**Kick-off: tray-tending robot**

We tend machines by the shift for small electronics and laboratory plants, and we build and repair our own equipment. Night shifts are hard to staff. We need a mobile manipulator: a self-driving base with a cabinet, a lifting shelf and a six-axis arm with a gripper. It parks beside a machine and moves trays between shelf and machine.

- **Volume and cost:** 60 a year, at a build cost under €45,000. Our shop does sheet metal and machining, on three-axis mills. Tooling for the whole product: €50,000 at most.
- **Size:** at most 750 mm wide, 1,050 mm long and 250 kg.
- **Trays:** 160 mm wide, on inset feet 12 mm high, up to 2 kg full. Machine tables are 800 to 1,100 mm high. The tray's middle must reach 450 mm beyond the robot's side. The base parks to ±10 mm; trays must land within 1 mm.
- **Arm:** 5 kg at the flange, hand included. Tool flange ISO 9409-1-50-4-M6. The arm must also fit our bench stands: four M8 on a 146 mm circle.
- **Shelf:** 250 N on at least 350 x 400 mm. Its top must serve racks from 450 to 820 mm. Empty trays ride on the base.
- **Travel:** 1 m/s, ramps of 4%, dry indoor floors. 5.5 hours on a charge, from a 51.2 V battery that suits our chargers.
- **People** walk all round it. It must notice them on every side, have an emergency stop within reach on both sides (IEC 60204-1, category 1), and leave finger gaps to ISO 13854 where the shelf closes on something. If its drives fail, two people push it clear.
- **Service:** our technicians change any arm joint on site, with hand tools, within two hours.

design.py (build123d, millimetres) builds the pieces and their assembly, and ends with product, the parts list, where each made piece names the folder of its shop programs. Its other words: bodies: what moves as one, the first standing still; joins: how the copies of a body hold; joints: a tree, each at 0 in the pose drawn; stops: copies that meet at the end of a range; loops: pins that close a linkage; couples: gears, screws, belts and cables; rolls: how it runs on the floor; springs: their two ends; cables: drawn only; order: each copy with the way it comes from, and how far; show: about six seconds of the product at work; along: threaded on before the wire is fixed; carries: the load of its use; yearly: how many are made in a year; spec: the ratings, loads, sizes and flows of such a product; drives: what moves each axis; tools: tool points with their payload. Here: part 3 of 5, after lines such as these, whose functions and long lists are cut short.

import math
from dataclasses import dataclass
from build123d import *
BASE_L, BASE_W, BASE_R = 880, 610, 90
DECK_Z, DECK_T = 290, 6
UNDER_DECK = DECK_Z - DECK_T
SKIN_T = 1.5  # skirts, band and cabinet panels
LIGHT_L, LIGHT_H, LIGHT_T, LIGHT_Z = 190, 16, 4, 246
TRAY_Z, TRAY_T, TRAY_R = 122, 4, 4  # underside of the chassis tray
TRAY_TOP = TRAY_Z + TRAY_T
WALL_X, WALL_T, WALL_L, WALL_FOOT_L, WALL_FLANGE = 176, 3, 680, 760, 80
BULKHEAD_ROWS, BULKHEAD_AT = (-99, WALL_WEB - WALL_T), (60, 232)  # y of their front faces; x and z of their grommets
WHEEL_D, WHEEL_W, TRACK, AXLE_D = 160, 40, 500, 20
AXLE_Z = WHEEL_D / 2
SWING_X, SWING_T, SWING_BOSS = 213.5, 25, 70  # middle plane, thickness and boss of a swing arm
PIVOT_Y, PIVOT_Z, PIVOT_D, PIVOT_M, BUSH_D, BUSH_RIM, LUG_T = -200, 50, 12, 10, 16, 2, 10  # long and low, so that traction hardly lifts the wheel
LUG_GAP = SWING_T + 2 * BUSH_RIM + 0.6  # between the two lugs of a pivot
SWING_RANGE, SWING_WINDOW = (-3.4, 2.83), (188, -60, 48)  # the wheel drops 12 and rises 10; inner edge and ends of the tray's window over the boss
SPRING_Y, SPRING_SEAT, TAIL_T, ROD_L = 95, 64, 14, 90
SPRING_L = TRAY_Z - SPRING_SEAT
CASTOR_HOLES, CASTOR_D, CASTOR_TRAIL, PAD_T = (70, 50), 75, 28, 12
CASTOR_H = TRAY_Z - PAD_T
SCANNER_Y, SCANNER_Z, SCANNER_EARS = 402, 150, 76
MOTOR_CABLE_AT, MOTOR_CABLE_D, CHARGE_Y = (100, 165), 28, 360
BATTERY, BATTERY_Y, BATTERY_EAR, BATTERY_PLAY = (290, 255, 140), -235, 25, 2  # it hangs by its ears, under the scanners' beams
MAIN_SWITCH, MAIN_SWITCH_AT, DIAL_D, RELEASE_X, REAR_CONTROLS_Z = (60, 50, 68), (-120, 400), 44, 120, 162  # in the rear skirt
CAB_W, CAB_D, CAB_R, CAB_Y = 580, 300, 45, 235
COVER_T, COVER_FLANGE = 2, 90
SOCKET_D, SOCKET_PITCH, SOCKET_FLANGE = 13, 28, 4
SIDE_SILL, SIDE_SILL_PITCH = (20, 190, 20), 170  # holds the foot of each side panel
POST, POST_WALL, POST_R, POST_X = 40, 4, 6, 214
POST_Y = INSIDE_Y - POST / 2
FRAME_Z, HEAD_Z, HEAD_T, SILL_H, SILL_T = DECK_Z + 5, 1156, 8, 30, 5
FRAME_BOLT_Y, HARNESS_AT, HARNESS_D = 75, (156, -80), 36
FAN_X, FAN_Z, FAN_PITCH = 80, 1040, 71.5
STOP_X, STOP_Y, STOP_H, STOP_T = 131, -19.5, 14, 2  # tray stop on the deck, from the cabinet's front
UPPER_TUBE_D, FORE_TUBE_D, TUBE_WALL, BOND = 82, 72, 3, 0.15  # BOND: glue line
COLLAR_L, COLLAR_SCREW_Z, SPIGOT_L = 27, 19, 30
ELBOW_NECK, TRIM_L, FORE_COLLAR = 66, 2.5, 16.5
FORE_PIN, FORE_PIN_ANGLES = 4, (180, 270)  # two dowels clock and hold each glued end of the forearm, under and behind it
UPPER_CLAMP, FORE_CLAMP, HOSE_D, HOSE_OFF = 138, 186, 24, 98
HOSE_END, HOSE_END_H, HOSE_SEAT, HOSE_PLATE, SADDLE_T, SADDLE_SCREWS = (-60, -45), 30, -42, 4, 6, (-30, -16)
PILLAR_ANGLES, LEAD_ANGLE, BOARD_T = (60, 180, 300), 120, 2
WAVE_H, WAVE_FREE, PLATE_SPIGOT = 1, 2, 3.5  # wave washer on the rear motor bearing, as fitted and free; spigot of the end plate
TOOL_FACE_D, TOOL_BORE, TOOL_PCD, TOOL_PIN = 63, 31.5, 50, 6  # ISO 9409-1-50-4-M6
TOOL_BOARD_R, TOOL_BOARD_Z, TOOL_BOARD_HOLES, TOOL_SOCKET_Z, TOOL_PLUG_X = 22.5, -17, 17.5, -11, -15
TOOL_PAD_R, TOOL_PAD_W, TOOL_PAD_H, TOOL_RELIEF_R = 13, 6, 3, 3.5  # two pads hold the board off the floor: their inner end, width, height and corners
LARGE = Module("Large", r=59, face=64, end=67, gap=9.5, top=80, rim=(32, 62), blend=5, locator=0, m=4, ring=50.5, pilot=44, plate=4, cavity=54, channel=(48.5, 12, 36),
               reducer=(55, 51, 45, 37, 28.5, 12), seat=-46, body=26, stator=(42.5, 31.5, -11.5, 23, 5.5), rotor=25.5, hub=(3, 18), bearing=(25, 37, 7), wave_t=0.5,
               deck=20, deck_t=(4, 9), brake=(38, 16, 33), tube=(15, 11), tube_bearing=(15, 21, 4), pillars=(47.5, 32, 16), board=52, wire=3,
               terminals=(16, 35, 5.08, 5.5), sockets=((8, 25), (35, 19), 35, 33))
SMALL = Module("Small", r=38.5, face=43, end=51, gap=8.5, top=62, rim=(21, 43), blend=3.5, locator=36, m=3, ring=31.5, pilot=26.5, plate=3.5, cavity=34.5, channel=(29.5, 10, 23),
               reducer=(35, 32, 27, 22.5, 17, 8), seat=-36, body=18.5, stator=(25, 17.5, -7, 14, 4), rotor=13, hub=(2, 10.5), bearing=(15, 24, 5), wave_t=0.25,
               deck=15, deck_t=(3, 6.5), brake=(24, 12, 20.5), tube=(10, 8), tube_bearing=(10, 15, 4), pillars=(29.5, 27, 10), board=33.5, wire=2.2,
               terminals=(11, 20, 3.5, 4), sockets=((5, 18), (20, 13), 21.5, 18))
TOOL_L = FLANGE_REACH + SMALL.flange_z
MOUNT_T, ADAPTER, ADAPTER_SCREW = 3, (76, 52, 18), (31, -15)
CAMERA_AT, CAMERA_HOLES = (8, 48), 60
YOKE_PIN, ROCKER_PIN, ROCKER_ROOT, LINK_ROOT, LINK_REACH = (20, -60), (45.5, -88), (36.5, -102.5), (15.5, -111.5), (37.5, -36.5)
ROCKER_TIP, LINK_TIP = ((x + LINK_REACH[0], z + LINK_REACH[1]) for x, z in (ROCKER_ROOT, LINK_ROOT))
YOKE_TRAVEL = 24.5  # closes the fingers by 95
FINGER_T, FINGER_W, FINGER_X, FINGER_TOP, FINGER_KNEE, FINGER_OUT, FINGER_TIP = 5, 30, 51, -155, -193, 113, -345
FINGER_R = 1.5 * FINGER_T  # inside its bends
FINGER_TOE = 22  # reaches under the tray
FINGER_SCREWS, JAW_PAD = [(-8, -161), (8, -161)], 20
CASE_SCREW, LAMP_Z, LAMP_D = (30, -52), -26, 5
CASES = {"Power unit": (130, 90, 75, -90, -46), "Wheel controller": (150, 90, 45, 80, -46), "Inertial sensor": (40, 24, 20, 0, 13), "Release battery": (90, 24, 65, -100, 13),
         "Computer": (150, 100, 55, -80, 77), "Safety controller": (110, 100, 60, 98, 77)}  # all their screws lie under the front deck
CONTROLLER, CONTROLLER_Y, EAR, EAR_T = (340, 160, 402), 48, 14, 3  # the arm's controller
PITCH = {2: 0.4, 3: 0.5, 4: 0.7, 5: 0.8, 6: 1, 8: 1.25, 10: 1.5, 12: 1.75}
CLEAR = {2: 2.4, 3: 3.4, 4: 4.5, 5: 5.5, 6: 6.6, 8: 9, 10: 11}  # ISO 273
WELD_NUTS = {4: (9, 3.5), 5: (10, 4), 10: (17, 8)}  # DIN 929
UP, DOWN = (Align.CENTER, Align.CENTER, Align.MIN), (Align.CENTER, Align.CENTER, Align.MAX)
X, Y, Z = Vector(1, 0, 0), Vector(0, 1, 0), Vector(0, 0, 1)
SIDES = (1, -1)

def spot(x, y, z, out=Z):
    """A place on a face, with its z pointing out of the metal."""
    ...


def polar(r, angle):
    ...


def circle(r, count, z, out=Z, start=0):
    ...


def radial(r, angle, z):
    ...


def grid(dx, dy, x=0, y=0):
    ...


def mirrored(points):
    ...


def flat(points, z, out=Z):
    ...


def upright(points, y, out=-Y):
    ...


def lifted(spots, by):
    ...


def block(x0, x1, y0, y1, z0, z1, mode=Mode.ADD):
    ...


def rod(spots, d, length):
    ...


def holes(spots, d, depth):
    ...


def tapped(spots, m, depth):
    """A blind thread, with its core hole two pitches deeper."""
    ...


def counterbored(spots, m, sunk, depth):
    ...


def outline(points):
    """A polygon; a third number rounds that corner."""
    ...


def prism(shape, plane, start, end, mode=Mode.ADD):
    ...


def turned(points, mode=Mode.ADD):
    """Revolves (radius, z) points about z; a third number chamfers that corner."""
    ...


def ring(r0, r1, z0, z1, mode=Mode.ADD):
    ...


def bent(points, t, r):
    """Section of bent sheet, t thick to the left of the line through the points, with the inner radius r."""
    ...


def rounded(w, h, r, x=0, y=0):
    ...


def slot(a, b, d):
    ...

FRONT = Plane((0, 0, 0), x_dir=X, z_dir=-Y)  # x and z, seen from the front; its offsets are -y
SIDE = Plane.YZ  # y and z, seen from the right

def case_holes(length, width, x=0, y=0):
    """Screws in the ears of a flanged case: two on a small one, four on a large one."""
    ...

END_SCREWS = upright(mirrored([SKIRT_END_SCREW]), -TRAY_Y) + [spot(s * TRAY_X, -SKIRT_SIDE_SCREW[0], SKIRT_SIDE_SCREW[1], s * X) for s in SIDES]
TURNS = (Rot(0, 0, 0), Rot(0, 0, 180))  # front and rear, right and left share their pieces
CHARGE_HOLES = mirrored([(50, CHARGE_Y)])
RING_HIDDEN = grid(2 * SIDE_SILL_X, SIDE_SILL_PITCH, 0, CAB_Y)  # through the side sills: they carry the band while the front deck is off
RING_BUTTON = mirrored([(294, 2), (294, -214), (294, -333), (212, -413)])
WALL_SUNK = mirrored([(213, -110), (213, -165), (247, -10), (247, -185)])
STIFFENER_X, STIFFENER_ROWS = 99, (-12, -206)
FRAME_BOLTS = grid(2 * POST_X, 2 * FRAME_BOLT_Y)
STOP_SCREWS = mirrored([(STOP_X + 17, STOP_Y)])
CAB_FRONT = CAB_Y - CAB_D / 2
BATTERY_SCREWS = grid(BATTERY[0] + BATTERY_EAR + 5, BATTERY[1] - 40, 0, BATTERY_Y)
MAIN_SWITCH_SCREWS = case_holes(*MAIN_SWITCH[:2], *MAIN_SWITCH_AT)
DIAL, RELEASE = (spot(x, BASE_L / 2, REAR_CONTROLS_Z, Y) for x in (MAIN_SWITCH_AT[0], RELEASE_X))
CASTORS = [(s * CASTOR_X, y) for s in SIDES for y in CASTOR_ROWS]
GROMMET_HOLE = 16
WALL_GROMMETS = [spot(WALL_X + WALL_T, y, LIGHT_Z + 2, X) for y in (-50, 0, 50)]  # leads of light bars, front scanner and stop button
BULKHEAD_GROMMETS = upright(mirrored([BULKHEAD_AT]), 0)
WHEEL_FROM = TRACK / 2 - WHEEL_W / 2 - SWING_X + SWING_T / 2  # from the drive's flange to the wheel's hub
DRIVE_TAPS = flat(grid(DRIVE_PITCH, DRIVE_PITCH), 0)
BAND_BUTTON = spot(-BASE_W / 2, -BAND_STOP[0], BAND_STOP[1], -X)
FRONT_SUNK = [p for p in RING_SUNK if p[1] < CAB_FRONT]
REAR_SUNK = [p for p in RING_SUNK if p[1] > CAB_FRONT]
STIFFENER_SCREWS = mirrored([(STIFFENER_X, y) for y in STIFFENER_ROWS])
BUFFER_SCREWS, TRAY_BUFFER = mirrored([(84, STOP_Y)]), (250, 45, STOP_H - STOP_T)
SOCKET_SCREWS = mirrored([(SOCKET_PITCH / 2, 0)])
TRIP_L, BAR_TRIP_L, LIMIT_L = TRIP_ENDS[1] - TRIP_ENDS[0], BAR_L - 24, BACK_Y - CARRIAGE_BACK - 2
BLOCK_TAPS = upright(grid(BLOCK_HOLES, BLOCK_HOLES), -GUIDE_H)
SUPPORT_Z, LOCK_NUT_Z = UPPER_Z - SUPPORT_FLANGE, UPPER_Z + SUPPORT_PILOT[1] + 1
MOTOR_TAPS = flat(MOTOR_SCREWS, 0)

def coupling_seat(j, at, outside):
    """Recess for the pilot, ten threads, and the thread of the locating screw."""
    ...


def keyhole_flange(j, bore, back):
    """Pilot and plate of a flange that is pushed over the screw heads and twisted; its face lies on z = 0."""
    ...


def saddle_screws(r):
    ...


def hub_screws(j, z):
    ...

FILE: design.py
def make_forearm_flange():
    j, r = SMALL, FORE_TUBE_D / 2
    spigot, end = r - TUBE_WALL - BOND, FORE_COLLAR + TRIM_L + SPIGOT_L
    with BuildPart() as flange:
        keyhole_flange(j, [(spigot - 3.5, end, 0.5), (spigot - 3.5, j.gap + 4), (20, j.gap + 4), (20, 0, 0.5), (j.pilot - 3.03, 0)],
                       [(j.pilot, j.plate), (j.pilot, j.gap), (j.side, j.gap), (r, FORE_COLLAR), (spigot, FORE_COLLAR), (spigot, end, 1)])
        holes([radial(r, 270 - a, end - SPIGOT_L / 2) for a in FORE_PIN_ANGLES], FORE_PIN, 10)
    return flange.part


TOOL_SCREWS = [polar(TOOL_PCD / 2, 45 + 90 * k) for k in range(4)]
TOOL_PIN_AT = (-TOOL_PCD / 2, 0)


def tool_reliefs():
    """The floor on both sides of the board's pads."""
    with BuildSketch(mode=Mode.PRIVATE) as reliefs:
        Circle(TOOL_BOARD_R)
        Rectangle(TOOL_PAD_W, 2 * TOOL_BOARD_R, mode=Mode.SUBTRACT)
        fillet([v for v in reliefs.vertices() if abs(v.Y) > TOOL_PAD_R], TOOL_RELIEF_R)
    return reliefs.sketch


def make_tool_end():
    j, floor = SMALL, TOOL_BOARD_Z - TOOL_PAD_H
    with BuildPart() as end:
        turned([(TOOL_BOARD_R + 0.5, 0), (j.side, 0, 0.4), (j.side, 6 - TOOL_L, 2), (TOOL_FACE_D / 2, 6 - TOOL_L), (TOOL_FACE_D / 2, -TOOL_L, 0.5), (TOOL_BORE / 2, -TOOL_L, 0.5), (TOOL_BORE / 2, 6 - TOOL_L),
                (6, 6 - TOOL_L), (6, floor), (TOOL_PAD_R, floor), (TOOL_PAD_R, TOOL_BOARD_Z), (TOOL_BOARD_R + 0.5, TOOL_BOARD_Z)])
        prism(tool_reliefs(), Plane.XY, floor, TOOL_BOARD_Z, Mode.SUBTRACT)
        coupling_seat(j, Pos(0, 0, 0), j.side)
        tapped(flat(TOOL_SCREWS, -TOOL_L, -Z), 6, 10)
        holes(flat([TOOL_PIN_AT], -TOOL_L, -Z), TOOL_PIN, 9)
        tapped(flat([(0, s * TOOL_BOARD_HOLES) for s in SIDES], TOOL_BOARD_Z), 3, 6)
        holes([radial(j.side + 1, 180, TOOL_SOCKET_Z)], 8, j.side - TOOL_BOARD_R + 2)
    return end.part


def make_tool_board():
    with BuildPart() as board:
        Cylinder(TOOL_BOARD_R, BOARD_T, align=UP)
        holes(flat([(0, s * TOOL_BOARD_HOLES) for s in SIDES], BOARD_T), 3.2, BOARD_T)
    return board.part


def make_tool_socket():
    with BuildPart() as socket:
        turned([(0, -10), (4, -10, 0.5), (4, 0), (5.5, 0), (5.5, 9, 0.8), (0, 9)])
    return socket.part


def make_band_clamp(d):
    """A lined steel band with its screw lock, and a swivel post that reaches along x to the hose."""
    r = d / 2
    with BuildPart() as clamp:
        turned([(r, -13), (r + 1.2, -13), (r + 1.2, -11), (r + 2.2, -11), (r + 2.2, 11), (r + 1.2, 11), (r + 1.2, 13), (r, 13)])
        block(r + 1.5, r + 17, -12, 12, -11, 11)
        rod([spot(r + 10, -21, 0, Y)], 11, 42)
        rod([spot(r + 17, 0, 0, X)], 17, 9)
    return clamp.part


def make_hose_holder(d):
    with BuildPart() as holder:
        rod([spot(d / 2 + 26, 0, 0, X)], 14, HOSE_OFF - d / 2 - 26)
        rod([spot(HOSE_OFF, 0, -8)], HOSE_D + 6, 16)
        holes([spot(HOSE_OFF, 0, 8)], HOSE_D + 1.5, 16)
    return holder.part


def make_hose_bracket():
    """A saddle on the flank of a small housing, with a shelf for the hose's fitting."""
    r, low = SMALL.r, HOSE_SEAT - HOSE_PLATE
    with BuildPart() as bracket:
        ring(r, r + SADDLE_T, low, SADDLE_SCREWS[1] + 8)
        prism(outline([(0, 0), polar(2 * r, 190), polar(2 * r, 237), polar(2 * r, 284)]), Plane.XY, low, 0, Mode.INTERSECT)
        prism(slot(HOSE_END, (HOSE_END[0] / 3, HOSE_END[1] / 3), 42), Plane.XY, low, HOSE_SEAT)
        ring(0, r, low, 0, Mode.SUBTRACT)
        holes(flat([HOSE_END], HOSE_SEAT), 25.5, HOSE_PLATE)
        counterbored(saddle_screws(r + SADDLE_T), 4, 1, SADDLE_T + 1)
    return bracket.part


# ======================================================================== Gripper
CAMERA_SCREWS = [(CAMERA_AT[0] + s * CAMERA_HOLES / 2, CAMERA_AT[1]) for s in SIDES]
ADAPTER_SCREWS = [spot(x, s * ADAPTER[1] / 2, z, s * Y) for x, z in mirrored([ADAPTER_SCREW]) for s in SIDES]
CASE_SCREWS = [spot(x, s * 22, z, s * Y) for x, z in mirrored([CASE_SCREW]) for s in SIDES]
CHEEK, PIN_D = 5, 5
LAMP = spot(0, -ADAPTER[1] / 2 - CHEEK, LAMP_Z, -Y)


def make_camera_mount():
    with BuildPart() as mount:
        prism(outline([(-38, -37, 30), (38, -37, 30), (38, 25, 6), (46, 33, 6), (46, 64, 8), (-38, 64, 8)]), Plane.XY, -MOUNT_T, 0)
        holes(flat([(0, 0)], 0), TOOL_BORE + 0.3, MOUNT_T)
        holes(flat(TOOL_SCREWS, 0), CLEAR[6], MOUNT_T)
        holes(flat([TOOL_PIN_AT], 0), TOOL_PIN, MOUNT_T)
        holes(flat(CAMERA_SCREWS, 0), CLEAR[4], MOUNT_T)
    return mount.part


def make_gripper_adapter():
    length, width, high = ADAPTER
    low = -MOUNT_T - high
    with BuildPart() as adapter:
        block(-length / 2, length / 2, -width / 2, width / 2, low, -MOUNT_T)
        turned([(0, -MOUNT_T), (TOOL_BORE / 2 - 0.02, -MOUNT_T), (TOOL_BORE / 2 - 0.02, 4, 0.5), (0, 4)])  # ISO 9409-1 spigot
        counterbored(flat(TOOL_SCREWS, low, -Z), 6, 7, high)
        holes(flat([TOOL_PIN_AT], -MOUNT_T), TOOL_PIN, 8)  # the flange's pin clocks it
        tapped(ADAPTER_SCREWS, 4, 9)
    return adapter.part


def make_gripper_body():
    half = [(45, -MOUNT_T - 2, 4), (45, -42, 10), (31, -64, 10), (31, -92, 6), (43, -98, 5), (43, -108, 5), (31, -118, 6), (24, -135, 6)]
    wide = ADAPTER[1] / 2
    with BuildPart() as body:
        prism(outline(half + [(-p[0], *p[1:]) for p in half[::-1]]), FRONT, -wide - CHEEK, wide + CHEEK)
        prism(outline([(wide + CHEEK, 0), (wide + CHEEK, -42, 8), (19, -64, 8), (19, -136), (-19, -136), (-19, -64, 8), (-wide - CHEEK, -42, 8), (-wide - CHEEK, 0)]), SIDE, -50, 50, Mode.INTERSECT)
        block(-ADAPTER[0] / 2 - 0.2, ADAPTER[0] / 2 + 0.2, -wide, wide, -MOUNT_T - ADAPTER[2], 0, Mode.SUBTRACT)
        block(-50, 50, -9, 9, -136, YOKE_PIN[1] + 5, Mode.SUBTRACT)  # the links swing in here
        block(-5, 5, -9, 9, -135, YOKE_PIN[1] - 5 - YOKE_TRAVEL)
        rod([spot(0, 0, YOKE_PIN[1] + 5, -Z)], 8, YOKE_TRAVEL + 10)  # lead screw
        holes(lifted(ADAPTER_SCREWS, CHEEK), CLEAR[4], CHEEK)
        holes(upright(mirrored([ROCKER_ROOT, LINK_ROOT]), -19), PIN_D + 0.1, 38)
        holes(lifted(CASE_SCREWS, 10), 8.5, 10)
        holes(CASE_SCREWS, 4, 9)
        holes([LAMP], LAMP_D, 3)
    return body.part


def make_gripper_lamp():
    with BuildPart() as lamp:
        turned([(0, -3), (LAMP_D / 2, -3), (LAMP_D / 2, 1, 0.8), (0, 1)])
    return lamp.part


def twin_plates(shapes, pins, roots=(), head=6.5):
    """Two plates with the pins between them; the pins at the roots reach on through the gripper's body, and have heads."""
    for shape in shapes:
        prism(shape, FRONT, 4.2, 8.8)
        prism(shape, FRONT, -8.8, -4.2)
    rod(upright(pins, 9 - 0.1), PIN_D, 17.8)
    if roots:
        rod(upright(roots, 19.5), PIN_D, 39)
        rod(upright(roots, -19.2) + upright(roots, 19.2, Y), head, 1.2)


def make_gripper_yoke():
    x, z = YOKE_PIN
    with BuildPart() as yoke:
        twin_plates([slot((-x, z), (x, z), 10)], mirrored([YOKE_PIN]))
        block(-8, 8, -8.8, 8.8, z - 5, z + 5)
        holes([spot(0, 0, z + 5)], 8.1, 10)
    return yoke.part


def make_gripper_coupler():
    with BuildPart() as link:
        prism(slot(YOKE_PIN, ROCKER_PIN, 9), FRONT, -4, 4)
        holes(upright([YOKE_PIN, ROCKER_PIN], -4), PIN_D + 0.1, 8)
    return link.part


def make_gripper_rocker():
    with BuildPart() as link:
        twin_plates([slot(ROCKER_ROOT, ROCKER_TIP, 9), slot(ROCKER_PIN, ROCKER_TIP, 8), slot(ROCKER_ROOT, ROCKER_PIN, 8.5)], [ROCKER_PIN, ROCKER_TIP], [ROCKER_ROOT])
    return link.part


def make_gripper_link():
    with BuildPart() as link:
        twin_plates([slot(LINK_ROOT, LINK_TIP, 9)], [LINK_TIP], [LINK_ROOT], 9)
    return link.part


JAW_X = FINGER_X + FINGER_T
JAW_TAPS = [spot(JAW_X, y, z, -X) for y, z in FINGER_SCREWS]


def make_gripper_jaw():
    """Quenched and tempered, for long fingers: the full 160 N at their tips loads its neck with 330 MPa, under half its yield."""
    with BuildPart() as jaw:
        prism(slot(LINK_TIP, ROCKER_TIP, 9), FRONT, -4, 4)
        prism(outline([(JAW_X, LINK_TIP[1]), (JAW_X, FINGER_TOP - 4), (JAW_X + 6, FINGER_TOP - 4), (ROCKER_TIP[0] - 2, ROCKER_TIP[1] - 3)]), FRONT, -4, 4)
        block(JAW_X, JAW_X + 6, -FINGER_W / 2, FINGER_W / 2, FINGER_TOP - JAW_PAD, FINGER_TOP)
        holes(upright([LINK_TIP, ROCKER_TIP], -4), PIN_D + 0.1, 8)
        holes(JAW_TAPS, 4, 6)
    return jaw.part


def make_finger():
    with BuildPart() as finger:
        prism(bent([(FINGER_X, FINGER_TOP), (FINGER_X, FINGER_KNEE), (FINGER_OUT, FINGER_KNEE), (FINGER_OUT, FINGER_TIP), (FINGER_OUT - FINGER_TOE, FINGER_TIP)], FINGER_T, FINGER_R), FRONT, -FINGER_W / 2, FINGER_W / 2)
        holes(lifted(JAW_TAPS, FINGER_T), CLEAR[4], FINGER_T)
    return finger.part


CAMERA_TAPS = flat(mirrored([(CAMERA_HOLES / 2, 0)]), 0)


def make_camera():
    with BuildPart() as camera:
        prism(rounded(120, 28, 6), Plane.XY, -30, 0)
        rod([spot(42, 0, -30, -Z)], 20, 30)
        rod([spot(42, 0, -60, -Z)], 28, 26)
        holes(CAMERA_TAPS, 4, 7)
    return camera.part


# ======================================================================== Pieces
WHITE, ORANGE, BLACK, ANODISED, SILVER = "#e9e9e6 paint", "#ee7f1e paint", "#17171a paint", "#17171a anodised", "aluminium"
STEEL, SHEET, ALU, BENT_ALU = "mild steel S235", "steel DC01", "aluminium 6061-T6", "aluminium 5052-H32"
PIECES, PLACES, BODIES = {}, {}, {"base": []}
JOINS, JOINTS, STOPS, LOOPS, COUPLES, DRIVES, SPRINGS, CABLES = [], [], [], [], [], [], [], []


def made(material, finish, *names):
    for name in names:
        PIECES[name] = {"folder": name.lower().replace(" ", "_"), "material": material, "finish": finish}


def bought(name, sold_as, material, finish, grams, threads=()):
    PIECES[name] = {"bought": sold_as, "material": material, "finish": finish, "grams": grams, **({"threads": list(threads)} if threads else {})}


def xyz(v):
    return [round(c, 4) for c in v]


def point(at, x=0, y=0, z=0):
    return xyz((at * Pos(x, y, z)).position)


def way(at, v=Z):
    return xyz((at * Pos(v)).position - at.position)


def threads(spots, m, depth, male=False, pitch=None):
    return [{"male": male, "d": m, "pitch": pitch or PITCH[m], "from": point(at), "to": point(at, z=-depth)} for at in spots]


ORIGIN = Location()
made(STEEL, "dark grey paint", "Chassis tray", "Right chassis wall", "Left chassis wall", "Bulkhead", "Castor pad", "Plain pivot lug", "Tapped pivot lug", "Scanner bracket", "Battery well",
     "Frame foot", "Right frame post", "Left frame post", "Frame sill", "Frame head")
made(SHEET, WHITE, "Skirt", "Rear skirt", "Slot floor", "Band", "Band ring", "Top cover", "Front panel", "Rear panel", "Side panel", "Stop pocket")
made(ALU, "#a9a6a6 paint", "Front deck", "Rear deck")
made(ALU, SILVER, "Swing arm", "Deck stiffener", "Side sill", "Arm plate", "Lift back plate", "Lift lower plate", "Lift upper plate", "Lift pillar", "Carriage", "Nut bracket", "Shelf arm", "Shelf spacer", "Shelf")
made(ALU, ANODISED, "Crossbar", "Foot", "Upper arm flange", "Tool end", "Camera mount", "Gripper adapter")
made(ALU, ORANGE, "Upper arm tube", "Forearm tube", "Forearm flange")
made("aluminium A356", ORANGE, "Elbow")
made(BENT_ALU, SILVER, "Tray stop", "Belt guard")
made("structural steel S355", BLACK, "Finger")
made("acetal (POM)", "#1d3f73 plastic", "Tray buffer")
made("acetal (POM)", "black plastic", "Trim ring")
made("PA12", "black plastic", "Collar", "Hose bracket")
made("spring steel", "blackened steel", "Wheel spring")
made("FR4", "green", "Tool board")

GROMMETS = {"Wall grommet": (GROMMET_HOLE, WALL_T), "Tray grommet": (MOTOR_CABLE_D, TRAY_T), "Bulkhead grommet": (MOTOR_CABLE_D, WALL_T),
            "Harness grommet": (HARNESS_D, FRAME_Z - DECK_Z)}  # hole, sheet
WHEEL_DRIVE, CASTOR = "wheel servo 48 V 400 W with encoder, brake and 20 to 1 planetary gearbox", "swivel castor 75 polyurethane, 110 high, 150 kg"
LIFT_MOTOR, BALL_SCREW = "servo motor 48 V 200 W, 60 frame, shaft 14 x 30 with keyway, with encoder and brake", "ball screw 16 x 5, 793 long, with machined ends and flanged nut"
RAIL, SUPPORT = "profile rail 15, 700 long, with two standard carriages", "fixed ball screw support FK12, paired angular-contact bearings"
SCREW_BRAKE_UNIT = "hollow spring-applied brake 0.6 N m, 24 V 5 W"  # the loaded shelf turns the screw with 0.25 N m
GRIPPER = "two-finger servo gripper 24 V 20 W, motor with self-locking lead screw, 95 stroke, 160 N, steel jaws for 35 N m"
bought("Wheel drive", WHEEL_DRIVE, "aluminium", "black paint", 3300, threads(DRIVE_TAPS, 6, 10))
bought("Wheel drive shaft", WHEEL_DRIVE, "alloy steel", "bright steel", 260, threads([spot(0, 0, WHEEL_FROM + WHEEL_W - 1)], 8, 19))
bought("Wheel key", "parallel key DIN 6885 6 x 6 x 28", "steel", "bright steel", 8)
bought("Drive wheel", "drive wheel 160 x 40, polyurethane on aluminium, bore 20 with keyway", "polyurethane on aluminium", "#c98a1c plastic", 1300)
bought("Wheel washer", "end washer 8.4 x 30 x 3", "steel", "zinc steel", 15)
bought("Pivot bush", "flanged sintered bronze bush 12 x 16 x 12, flange 22 x 2", "sintered bronze", "bronze", 10)
bought("Pivot screw", "shoulder screw ISO 7379 12 x 40, M10", "alloy steel", "blackened steel", 62, threads([spot(0, 0, -40)], 10, 16, True))
bought("Spring rod", f"shoulder screw ISO 7379 10 x {ROD_L}, M8", "alloy steel", "blackened steel", 70, threads([spot(0, 0, -ROD_L)], 8, 13, True))
bought("Castor plate", CASTOR, "steel", "zinc steel", 300)
bought("Castor fork", CASTOR, "steel", "zinc steel", 300)
bought("Castor wheel", CASTOR, "polyurethane", "#8a2a20 plastic", 200)
for m, (_, high) in WELD_NUTS.items():
    bought(f"Weld nut M{m}", f"hexagon weld nut DIN 929 M{m}", STEEL, "dark grey paint", m * m / 10, threads([spot(0, 0, high)], m, high))
bought("Safety edge", "self-adhesive safety edge 22 x 16, two-channel, bent to the skirt", "rubber EPDM", "black rubber", 420)
bought("Edge joiner", "rubber joining cover for safety edge 22 x 16, 60 long", "rubber EPDM", "black rubber", 5)
bought("Light bar", "self-adhesive LED light bar 24 V 2 W, 190 long", "PC", "#f2f7a8 plastic", 25)
bought("Scanner", "safety laser scanner 24 V 4 W, 270 degrees, with two safe outputs and range data on Ethernet", "aluminium", "#33361c plastic", 330)
bought("Charging shoe", "charging contact block, two poles, 60 V 30 A", "PA6 with copper", "black plastic", 480)
bought("Battery", "lithium iron phosphate battery 51.2 V 40 Ah, with protection board, 80 A fuse, thermistor, CAN, two handles and a keyed plug", "steel case", "#2a4d8f paint", 19500)
bought("Main switch", "main switch with breaker, 80 V DC 63 A, lockable dial", "PC V0", "red plastic", 320)
bought("Wheel controller", "two-channel servo controller 24 to 60 V, 2 x 30 A peak, with 24 V logic supply, safe torque off, brake outputs and release input", "aluminium", "black paint", 900)
bought("Inertial sensor", "inertial sensor 24 V, CAN", "aluminium", "red paint", 60)
bought("Release battery", "back-up battery unit, lithium-ion 10 Wh, passes on its supply of 40 to 60 V and charges from it, 48 V 25 W out when that fails", "PC V0", "blue plastic", 180)
bought("Power unit", "power distribution unit 60 V 63 A, with two safety contactors, charge relay and fuses", "PC V0", "grey plastic", 1400)
bought("Converter", "DC converter, 36 to 72 V in, 24 V 240 W out, with remote on and off, rail mounted", "aluminium", SILVER, 700)
bought("Computer", "fanless navigation computer 24 V 40 W, with four Ethernet and two CAN ports", "aluminium", "dark grey paint", 1300)
bought("Safety controller", "two-channel safety controller 24 V with delayed outputs, lamp outputs and Ethernet", "PC V0", "yellow plastic", 450)
bought("Arm controller", "arm controller, 40 to 60 V in, regulated 48 V 20 A out, with 24 V logic supply, two-channel stop input and braking resistor", "steel case", "dark grey paint", 12000)
bought("Lift drive", "servo drive 24 to 60 V 18 A peak with 24 V logic supply, safe torque off and two brake outputs, rail mounted", "PC V0", "black plastic", 600)
bought("Router", "wireless router and switch 24 V 6 W, rail mounted", "PC V0", "#27497a plastic", 350)
bought("Arm contactor", "safety contactor 60 V DC 40 A, coil 24 V, rail mounted", "PA6 V0", "grey plastic", 420)
bought("Fuse terminals", "fused terminal block 24 V with stop inputs, rail mounted", "PA6 V0", "grey plastic", 150)
bought("Mounting rail", "top-hat rail IEC 60715 35 x 7.5, 240 long", "steel", "zinc steel", 85)
NECK = threads([ORIGIN], 22, 14, True, 1)
bought("Band stop button", "emergency stop button 22 mm, low head 32, two contacts", "PC", "#a01818 plastic", 45, NECK)
bought("Cabinet stop button", "emergency stop button 22 mm, head 40, two contacts", "PC", "#a01818 plastic", 55, NECK)
bought("Key switch", "key switch 22 mm 24 V with key and fob", "zinc", "#d9b23a plastic", 70, NECK)
bought("Brake release", "push button 22 mm, flush, spring return, 60 V 2 A", "PC", "blue plastic", 30, NECK)
bought("Button nut", "panel nut M22 x 1", "PA6", "black plastic", 3, threads([spot(0, 0, 5)], 22, 5, pitch=1))
bought("Service socket", "service socket, four poles, with two-hole flange", "brass", "black plastic", 15, threads(flat(SOCKET_SCREWS, -COVER_T), 3, SOCKET_FLANGE))
bought("Tool socket", "M8 tool socket, eight poles", "brass", "nickel", 8, threads([ORIGIN], 8, 10, True, 1))
bought("Hose gland", "conduit fitting M25 x 1.5", "PA6", "black plastic", 20, threads([ORIGIN], 25, 10, True, 1.5))
bought("Hose end", "conduit fitting M25 x 1.5, swivelling", "PA6", "black plastic", 30, threads([ORIGIN], 25, 10, True, 1.5))
bought("Gland nut", "lock nut M25 x 1.5", "PA6", "black plastic", 4, threads([spot(0, 0, 6)], 25, 6, pitch=1.5))
bought("Fan", "fan 80 x 25, 24 V 2 W", "PBT", "black plastic", 85, threads(flat(grid(FAN_PITCH, FAN_PITCH), 0, -Z), 4, 25))
bought("Rail", RAIL, "bearing steel", "bright steel", 1010)
bought("Rail block", RAIL, "bearing steel", "bright steel", 180, threads(BLOCK_TAPS, 4, 6))
bought("Ball screw", BALL_SCREW, "bearing steel", "bright steel", 1130, threads([spot(0, 0, LOCK_NUT_Z + 9)], 12, 11, True, 1))
bought("Ball nut", BALL_SCREW, "bearing steel", "bright steel", 190)
bought("Screw support", SUPPORT, "steel", "blackened steel", 190)
bought("Screw support rings", SUPPORT, "bearing steel", "bright steel", 60)
bought("Screw lock nut", "bearing lock nut M12 x 1", "steel", "blackened steel", 12, threads([spot(0, 0, 8)], 12, 8, pitch=1))
bought("Lift motor", LIFT_MOTOR, "aluminium", "black paint", 1370, threads(MOTOR_TAPS, 5, 12))
bought("Lift motor shaft", LIFT_MOTOR, "steel", "bright steel", 75)
bought("Screw pulley", "timing pulley HTD 5M, 30 teeth, bore 10 with keyway", "aluminium", SILVER, 65, threads([spot(12.5, 0, 15.5, X)], 4, 7.5))
bought("Motor pulley", "timing pulley HTD 5M, 20 teeth, bore 14 with keyway", "aluminium", SILVER, 28, threads([spot(12.5, 0, 15.5, X)], 4, 5.5))
bought("Screw key", "parallel key DIN 6885 3 x 3 x 16", "steel", "bright steel", 1)
bought("Motor key", "parallel key DIN 6885 5 x 5 x 16", "steel", "bright steel", 3)
bought("Screw brake", SCREW_BRAKE_UNIT, "steel", "zinc steel", 120)
bought("Screw brake disc", SCREW_BRAKE_UNIT, "steel with linings", "blackened steel", 15)
bought("Shelf arm edge", f"self-adhesive safety edge 10 x 8, {TRIP_L} long, trips at 25 N", "rubber EPDM", "black rubber", 35)
bought("Crossbar edge", f"self-adhesive safety edge 10 x 8, {BAR_TRIP_L} long, on a carrier strip, trips at 25 N", "rubber EPDM", "black rubber", 30)
for name, (hole, sheet) in GROMMETS.items():
    bought(name, f"snap-in cable grommet, bore {hole - 5}, for a hole of {hole} in {sheet} mm sheet", "rubber EPDM", "black rubber", hole // 10)
bought("Cable clip", "P-clip for 4 mm cable, 10 wide", "PA6", "black plastic", 1)
bought("Belt", "timing belt HTD 5M, 9 wide, 350 long", "rubber CR", "black rubber", 12)
bought("Lift buffer", "rubber buffer 20 x 30 with M6 stud", "rubber NR on steel", "black rubber", 18, threads([ORIGIN], 6, 10, True))
bought("Limit sensor", "inductive sensor M12 x 1, 24 V, 4 mm range on all metals", "brass", "nickel", 25, threads([spot(0, 0, LIMIT_L)], 12, LIMIT_L + 16, True, 1))
bought("Sensor nut", "lock nut M12 x 1, 4 high", "brass", "nickel", 4, threads([spot(0, 0, 4)], 12, 4, pitch=1))
bought("Shelf sensor", "ultrasonic distance sensor M18 x 1, 24 V", "stainless steel", "stainless steel", 45, threads([ORIGIN], 18, 42, True, 1))

bought("Upper arm clamp", "lined band clamp 82 with hose holder", "stainless steel", "stainless steel", 110)
bought("Forearm clamp", "lined band clamp 72 with hose holder", "stainless steel", "stainless steel", 100)
bought("Upper arm hose holder", "lined band clamp 82 with hose holder", "PA6", "black plastic", 15)
bought("Forearm hose holder", "lined band clamp 72 with hose holder", "PA6", "black plastic", 15)
bought("Gripper body", GRIPPER, "aluminium", BLACK, 760, threads(CASE_SCREWS, 4, 9))
bought("Gripper lamp", GRIPPER, "PC", "#d0203a plastic", 0.2)
bought("Gripper yoke", GRIPPER, "steel", "bright steel", 40)
bought("Gripper coupler", GRIPPER, "aluminium", SILVER, 8)
bought("Gripper rocker", GRIPPER, "aluminium", BLACK, 35)
bought("Gripper link", GRIPPER, "aluminium", BLACK, 20)
bought("Gripper jaw", GRIPPER, "alloy steel 42CrMo4", "grey paint", 45, threads(JAW_TAPS, 4, 6))
bought("Camera", "wrist camera 24 V 3 W with lens and ring light", "aluminium", BLACK, 210, threads(CAMERA_TAPS, 4, 7))

# reducer, its grams; motor, its grams; brake, its grams; bearing; rated and peak N m, degrees a second.
# Rated is the reducer's largest average torque; at 65% efficiency the motors give 156 and 27 N m all day.
CATALOGUE = {LARGE: ("strain wave reducer, hollow high-torque unit 25, 100 to 1, 87 N m at 2000 rpm, 140 average, 204 peak, with crossed roller bearing and lip seals", (1000, 480, 180),
                     "frameless torque motor 85 x 23, 2.4 N m, wound for 2600 rpm at 48 V", (460, 190), "hollow spring-applied brake 2.5 N m, 24 V 10 W", (380, 45), "BEARING 6805", (140, 200, 150)),
             SMALL: ("strain wave reducer, hollow high-torque unit 14, 100 to 1, 10 N m at 2000 rpm, 14 average, 36 peak, with crossed roller bearing and lip seals", (310, 140, 60),
                     "frameless torque motor 50 x 14, 48 V, 0.42 N m", (114, 49), "hollow spring-applied brake 0.4 N m, 24 V 4 W", (115, 12), "BEARING 6802", (14, 35, 180))}
for j, (reducer, reducer_g, motor, motor_g, brake, brake_g, bearing, _) in CATALOGUE.items():
    n, encoder = j.name, f"dual magnetic encoder, bore {j.tube[0]}: incremental at the motor, 17 bit absolute at the output"
    made("aluminium A356", ORANGE, f"{n} housing")
    made(ALU, ANODISED, f"{n} output flange")
    made(ALU, SILVER, f"{n} end plate", f"{n} wire tube")
    made("alloy steel 42CrMo4", "blackened steel", f"{n} motor shaft")
    made("acetal (POM)", "black plastic", f"{n} cover ring")
    made("ABS", "#1c1c22 plastic", f"{n} cap")
    made("FR4", "green", f"{n} drive board")
    bought(f"{n} reducer case", reducer, "alloy steel", "grey steel", reducer_g[0])
    bought(f"{n} reducer output", reducer, "bearing steel", "bright steel", reducer_g[1], threads(circle(j.reducer[4], j.reducer[5], j.output_z, -Z), j.m, 2 * j.m + 1.5))
    bought(f"{n} reducer input", reducer, "alloy steel", "bright steel", reducer_g[2], threads(hub_screws(j, j.input_z), j.hub[0], 10))
    bought(f"{n} stator", motor, "laminated steel and copper", "copper", motor_g[0])
    bought(f"{n} rotor", motor, "steel ring with neodymium magnets", "nickel", motor_g[1])
    bought(f"{n} brake", brake, "steel", "zinc steel", brake_g[0])
    bought(f"{n} brake disc", brake, "steel with linings", "blackened steel", brake_g[1])
    bought(f"{n} motor encoder ring", encoder, "steel", "blackened steel", 2 * j.m)
    bought(f"{n} output encoder ring", encoder, "steel", "blackened steel", j.m)
    bought(f"{n} encoder reader", encoder, "FR4 on an aluminium hub", "green", 5 * j.m)
    for part in ("inner", "outer"):
        bought(f"{n} tube bearing {part} ring", "thin ball bearing {} x {} x {}, shielded".format(*j.tube_bearing), "bearing steel", "bright steel", j.tube[0] / 8)
    bought(f"{n} wave washer", f"wave washer for a bearing of {j.bearing[1]}, {j.wave_t} thick, free height {WAVE_FREE}", "spring steel", "blackened steel", round(j.bearing[1] * j.wave_t / 22.5, 2))
    PIECES[f"{n} wave washer"]["flexible"] = PIECES[f"{n} cover ring"]["flexible"] = True
    bought(f"{n} rubber band", f"flat rubber band {1.8 * j.r:.0f} x {j.gap / 2:.0f} x 1.2", "rubber NBR", "black rubber", 2)
    PIECES[f"{n} bearing inner ring"] = PIECES[f"{n} bearing outer ring"] = {"bought": bearing}
    for kind, length, stud in (("lower", j.pillars[1], 8), ("upper", j.pillars[2], 6)):
        bought(f"{n} {kind} standoff", f"hexagon standoff M3 x {length}, stud {stud}", "brass", "nickel", 0.2 * length, threads([ORIGIN], 3, stud, True) + threads([spot(0, 0, length)], 3, 8))
PIECES["Screw bearing inner ring"] = PIECES["Screw bearing outer ring"] = {"bought": "BEARING 6000"}
PIECES.update({"Lock nut M8": {"bought": "ISO7040 M8"}, **{f"Dowel {size}": {"bought": f"ISO2338 {size}"} for size in ("4x8", "5x16", "6x18", "6x30")}})


# ======================================================================== Places, joints and order of assembly
SCREW_NAMES = {"ISO4762": "Cap screw", "ISO7380": "Button screw", "ISO10642": "Countersunk screw", "ISO4017": "Hexagon screw", "ISO4026": "Set screw"}
CAP, BUTTON, SUNK_HEAD, HEX, SET = SCREW_NAMES


def put(name, at, body="base"):
    """Places one copy, and gives its name."""
    PLACES.setdefault(name, []).append(at)
    BODIES.setdefault(body, []).append(copy := f"{name}-{len(PLACES[name])}")
    return copy


def step(copies, side=None, travel=60, **more):
    return {"put": [copies] if isinstance(copies, str) else list(copies), **({"from": xyz(side), "travel": travel} if side is not None else {}), **more}


def group(name, steps, side=None, travel=60, **more):
    return [{"group": name, "steps": steps}, step("@" + name, side, travel, **more)]


# The screws of wheels, pivots, pulleys and arm are set with threadlocker, which stands under no join
def screws(standard, m, length, frame, spots, body="base", reach_in=None):
    """Places screws, and gives a step for each way that they are driven; reach_in leads out of the frame from above their holes."""
    name, ways = f"{SCREW_NAMES[standard]} M{m}x{length}", {}
    PIECES[name] = {"bought": f"{standard} M{m}x{length}", "finish": "stainless steel" if standard in (BUTTON, SUNK_HEAD) and m > 3 else "blackened steel"}
    for at in spots:
        ways.setdefault(tuple(way(frame * at)), []).append(put(name, frame * at, body))
    return [step(copies, path=[xyz(Vector(side) * 50), reach_in]) if reach_in else step(copies, side, length + 12) for side, copies in ways.items()]


def join(how, first, *others):
    JOINS.extend([first, other, how] for other in others)


def joint(name, on, moves, at, kind="hinge", **more):
    JOINTS.append({"name": name, "type": kind, "on": on, "moves": moves, "at": point(at), "axis": way(at), **more})


def panel_unit(name, at, sheet, nut="Button nut", body="base"):
    """A button or gland from the front, and its nut from behind."""
    return [step(put(name, at, body), way(at), 50), step(put(nut, at * Pos(0, 0, -sheet) * Rot(180, 0, 0), body), way(at, -Z), 45)]


def weld_nuts(m, sheet, spots):
    nuts = [put(f"Weld nut M{m}", at) for at in spots]
    join("weld", sheet, *nuts)
    return nuts


def grommet(name, sheet, at):
    join("snap", copy := put(name, at), sheet)
    return step(copy, way(at), 15)


CAB, LIFT = Pos(0, CAB_Y, 0), Pos(0, CAB_FRONT, 0)


def chassis():
    tray = put("Chassis tray", ORIGIN)
    steps, walls = [step(tray), step(weld_nuts(5, tray, flat(BATTERY_SCREWS, TRAY_Z, -Z)), -Z, 20)], []
    for side, s in zip(("Right", "Left"), SIDES):
        walls += [wall := put(f"{side} chassis wall", ORIGIN)]
        nuts = weld_nuts(10, wall, flat([(s * POST_X, CAB_Y + k * FRAME_BOLT_Y) for k in SIDES], UNDER_DECK - WALL_T, -Z))
        nuts += weld_nuts(5, wall, flat([p for p in WALL_SUNK if s * p[0] > 0], UNDER_DECK - WALL_T, -Z))
        lugs = [put(f"{kind} pivot lug", Pos(s * (SWING_X + k * (LUG_GAP + LUG_T) / 2), PIVOT_Y, PIVOT_Z) * SIDE.location) for kind, k in (("Plain", 1), ("Tapped", -1))]
        join("weld", wall, tray)
        join("weld", tray, *lugs)
        steps += group(f"{side} wall", [step(wall), step(nuts, -Z, 20)], Z) + [step(lugs, -Z)]
    pads, well = [put("Castor pad", Pos(x, y, CASTOR_H)) for x, y in CASTORS], put("Battery well", Pos(0, BATTERY_Y, 0))
    brackets = [put("Scanner bracket", turn * Pos(0, -SCANNER_Y, TRAY_TOP)) for turn in TURNS]
    bulkheads = [put("Bulkhead", Pos(0, y, 0)) for y in BULKHEAD_ROWS]
    join("weld", tray, well, *pads, *brackets, *bulkheads)
    for wall in walls:
        join("weld", wall, *bulkheads)
    steps += [step(pads, -Z), step(well, -Z), step(bulkheads, Z, 180), step(brackets, Z)]
    for turn, wall, bulkhead, y in zip(TURNS, walls, bulkheads, BULKHEAD_ROWS):
        steps += [grommet("Wall grommet", wall, turn * at) for at in WALL_GROMMETS] + [grommet("Bulkhead grommet", bulkhead, Pos(0, y, 0) * at) for at in BULKHEAD_GROMMETS]
    return steps + [grommet("Tray grommet", tray, at) for at in flat(mirrored([MOTOR_CABLE_AT]), TRAY_TOP)]


def running_gear():
    steps = []
    for k, (x, y) in enumerate(CASTORS, 1):
        at, axle = Pos(x, y, 0), spot(x, y + CASTOR_TRAIL, CASTOR_D / 2, X)
        steps += [step([put("Castor plate", at), put("Castor fork", at, f"castor fork {k}"), put("Castor wheel", axle, f"castor wheel {k}")], -Z)]
        steps += screws(HEX, 8, 16, at, flat(grid(*CASTOR_HOLES), CASTOR_H - 5, -Z))
        joint(f"castor swivel {k}", "base", f"castor fork {k}", at * Pos(0, 0, CASTOR_H - 15))
        joint(f"castor wheel {k}", f"castor fork {k}", f"castor wheel {k}", axle)
    for side, s in zip(("right", "left"), SIDES):
        swing, wheel, out = f"{side} swing arm", f"{side} wheel", s * X
        flange = spot(s * (SWING_X - SWING_T / 2), 0, AXLE_Z, out)
        arm = put("Swing arm", Pos(s * SWING_X, 0, AXLE_Z) * SIDE.location, swing)
        bushes = [put("Pivot bush", spot(s * SWING_X + k * SWING_T / 2, PIVOT_Y, PIVOT_Z, k * X), swing) for k in SIDES]
        drive, shaft, key = put("Wheel drive", flange, swing), put("Wheel drive shaft", flange, wheel), put("Wheel key", flange, wheel)
        join("press", arm, *bushes)
        unit = [step(arm), step(bushes[0], X), step(bushes[1], -X), step([drive, shaft], -out, 90), *screws(BUTTON, 6, 35, flange, lifted(DRIVE_TAPS, SWING_T), swing), step(key, way(flange, X), 20),
                step(put("Drive wheel", flange * Pos(0, 0, WHEEL_FROM), wheel), out), step(put("Wheel washer", flange * Pos(0, 0, WHEEL_FROM + WHEEL_W), wheel), out),
                *screws(BUTTON, 8, 20, flange, [spot(0, 0, WHEEL_FROM + WHEEL_W + 3)], wheel)]
        seat = Pos(s * SWING_X, SPRING_Y, SPRING_SEAT)
        spring, guide = put("Wheel spring", seat), put("Spring rod", spot(s * SWING_X, SPRING_Y, TRAY_Z - ROD_L, -Z))
        steps += group(f"{side} drive", [*unit, step(spring, Z)], -Z, 170)
        steps += [step(put("Pivot screw", spot(s * (SWING_X - LUG_GAP / 2 + 40), PIVOT_Y, PIVOT_Z, out)), out, 62), step(guide, -Z, ROD_L + 20), step(put("Lock nut M8", Pos(s * SWING_X, SPRING_Y, TRAY_TOP)), Z, 20)]
        joint(f"{side} suspension", "base", swing, spot(s * SWING_X, PIVOT_Y, PIVOT_Z, X), range=list(SWING_RANGE))
        joint(wheel, swing, wheel, spot(s * TRACK / 2, 0, AXLE_Z, X))
        STOPS.extend({"joint": f"{side} suspension", "at": at, "between": [arm, stop]} for at, stop in zip(SWING_RANGE, (guide, "Chassis tray-1")))
        SPRINGS.append({"copy": spring, "from": [swing, point(seat)], "to": ["base", point(seat, z=SPRING_L)]})
        DRIVES.append({"joint": wheel, "by": [drive, shaft], "rated": 23, "peak": 60, "speed": 900, "brake": True})
    return steps


def base_fittings():
    steps = []
    for name, (length, width, _, x, y) in CASES.items():
        steps += [step(put(name, Pos(x, y, TRAY_TOP)), Z, 200), *screws(CAP, 4, 8, ORIGIN, flat(case_holes(length, width, x, y), TRAY_TOP + EAR_T))]
    steps += [step(put("Main switch", Pos(*MAIN_SWITCH_AT, TRAY_TOP)), Z), *screws(CAP, 4, 8, ORIGIN, flat(MAIN_SWITCH_SCREWS, TRAY_TOP + EAR_T))]
    steps += [step(put("Charging shoe", Pos(0, CHARGE_Y, TRAY_Z)), -Z), *screws(CAP, 4, 12, ORIGIN, flat(CHARGE_HOLES, TRAY_Z - 6, -Z))]
    for name, turn, buttons in zip(("Skirt", "Rear skirt"), TURNS, ([], panel_unit("Brake release", RELEASE, SKIN_T))):
        at, out = turn * Pos(0, -SCANNER_Y, SCANNER_Z), way(turn, -Y)
        skirt, floor, edge = put(name, turn), put("Slot floor", turn), put("Safety edge", turn)
        join("weld", skirt, floor)
        join("glue", skirt, edge)
        steps += [step(put("Scanner", at), Z), *screws(CAP, 4, 8, at, flat(mirrored([(SCANNER_EARS / 2, 0)]), EAR_T)), *group(name.lower(), [step(skirt), step(floor, Z), *buttons], out, 460),
                  *screws(BUTTON, 4, 8, turn, lifted(END_SCREWS, SKIN_T)), step(edge, out, 460)]
    for turn in TURNS:
        join("glue", joiner := put("Edge joiner", turn), "Safety edge-1")
        steps += [step(joiner, way(turn, X), 30)]
    frame = put("Band ring", ORIGIN)
    bands = [put("Band", turn) for turn in TURNS]
    join("weld", frame, *bands)
    unit = [step(frame), *[step(band, way(turn, -Y), 460) for band, turn in zip(bands, TURNS)]]
    for band, turn in zip(bands, TURNS):
        unit += panel_unit("Band stop button", turn * BAND_BUTTON, SKIN_T)
        for at in (Plane((0, -BASE_L / 2, LIGHT_Z), X, -Y), Plane((BASE_W / 2, 0, LIGHT_Z), Y, X)):
            join("glue", band, light := put("Light bar", turn * at.location))
            unit += [step(light, way(turn * at.location), 20)]
    unit += [step(put("Rear deck", ORIGIN), Z), *screws(SUNK_HEAD, 5, 12, ORIGIN, flat(REAR_SUNK, DECK_Z)),
             step([put("Side sill", CAB * turn) for turn in TURNS], Z), *screws(CAP, 5, 35, ORIGIN, flat(RING_HIDDEN, DECK_Z + SIDE_SILL[2]))]
    return steps + group("rear deck", unit, Z, 100)


def battery_and_front_deck():
    """They go in under the shelf of the finished robot, and come out the same way."""
    at = LIFT * Pos(0, 0, DECK_Z)
    steps = [step(put("Battery", ORIGIN), path=[[0, 0, 250], [0, -420, 0]]), *screws(CAP, 5, 12, ORIGIN, flat(BATTERY_SCREWS, TRAY_TOP + EAR_T), reach_in=[0, 0, 130])]
    unit = [step(put("Front deck", ORIGIN)), step([put("Deck stiffener", Pos(0, y, UNDER_DECK)) for y in STIFFENER_ROWS], -Z), *screws(SUNK_HEAD, 5, 16, ORIGIN, flat(STIFFENER_SCREWS, DECK_Z)),
            step(put("Tray buffer", at * Pos(0, STOP_Y - 8, 0)), Z), step(put("Tray stop", at), Z), *screws(BUTTON, 4, 8, at, flat(STOP_SCREWS, STOP_T)), *screws(BUTTON, 4, 12, at, flat(BUFFER_SCREWS, STOP_H))]
    steps += group("front deck", unit, path=[[0, -5, 0], [0, 0, 30], [0, -600, 0]])
    return steps + screws(SUNK_HEAD, 5, 16, ORIGIN, flat(WALL_SUNK, DECK_Z)) + screws(SUNK_HEAD, 5, 12, ORIGIN, flat(FRONT_SUNK, DECK_Z)) + screws(BUTTON, 4, 10, ORIGIN, flat(RING_BUTTON, DECK_Z))


def cabinet_frame():
    foot, head = put("Frame foot", CAB), put("Frame head", CAB)
    posts = [put(f"{side} frame post", CAB * turn * Pos(s * POST_X, -POST_Y, 0)) for turn in TURNS for side, s in zip(("Right", "Left"), SIDES)]
    sills = [put("Frame sill", CAB * turn) for turn in TURNS]
    join("weld", foot, *posts, *sills)
    join("weld", head, *posts)
    steps = group("frame", [step(foot), step(posts, Z), step(sills[0], -Y), step(sills[1], Y), step(head, Z)], Z) + screws(HEX, 10, 25, CAB, flat(FRAME_BOLTS, FRAME_Z))
    return steps + [grommet("Harness grommet", foot, CAB * at) for at in flat(mirrored([HARNESS_AT]), FRAME_Z)]
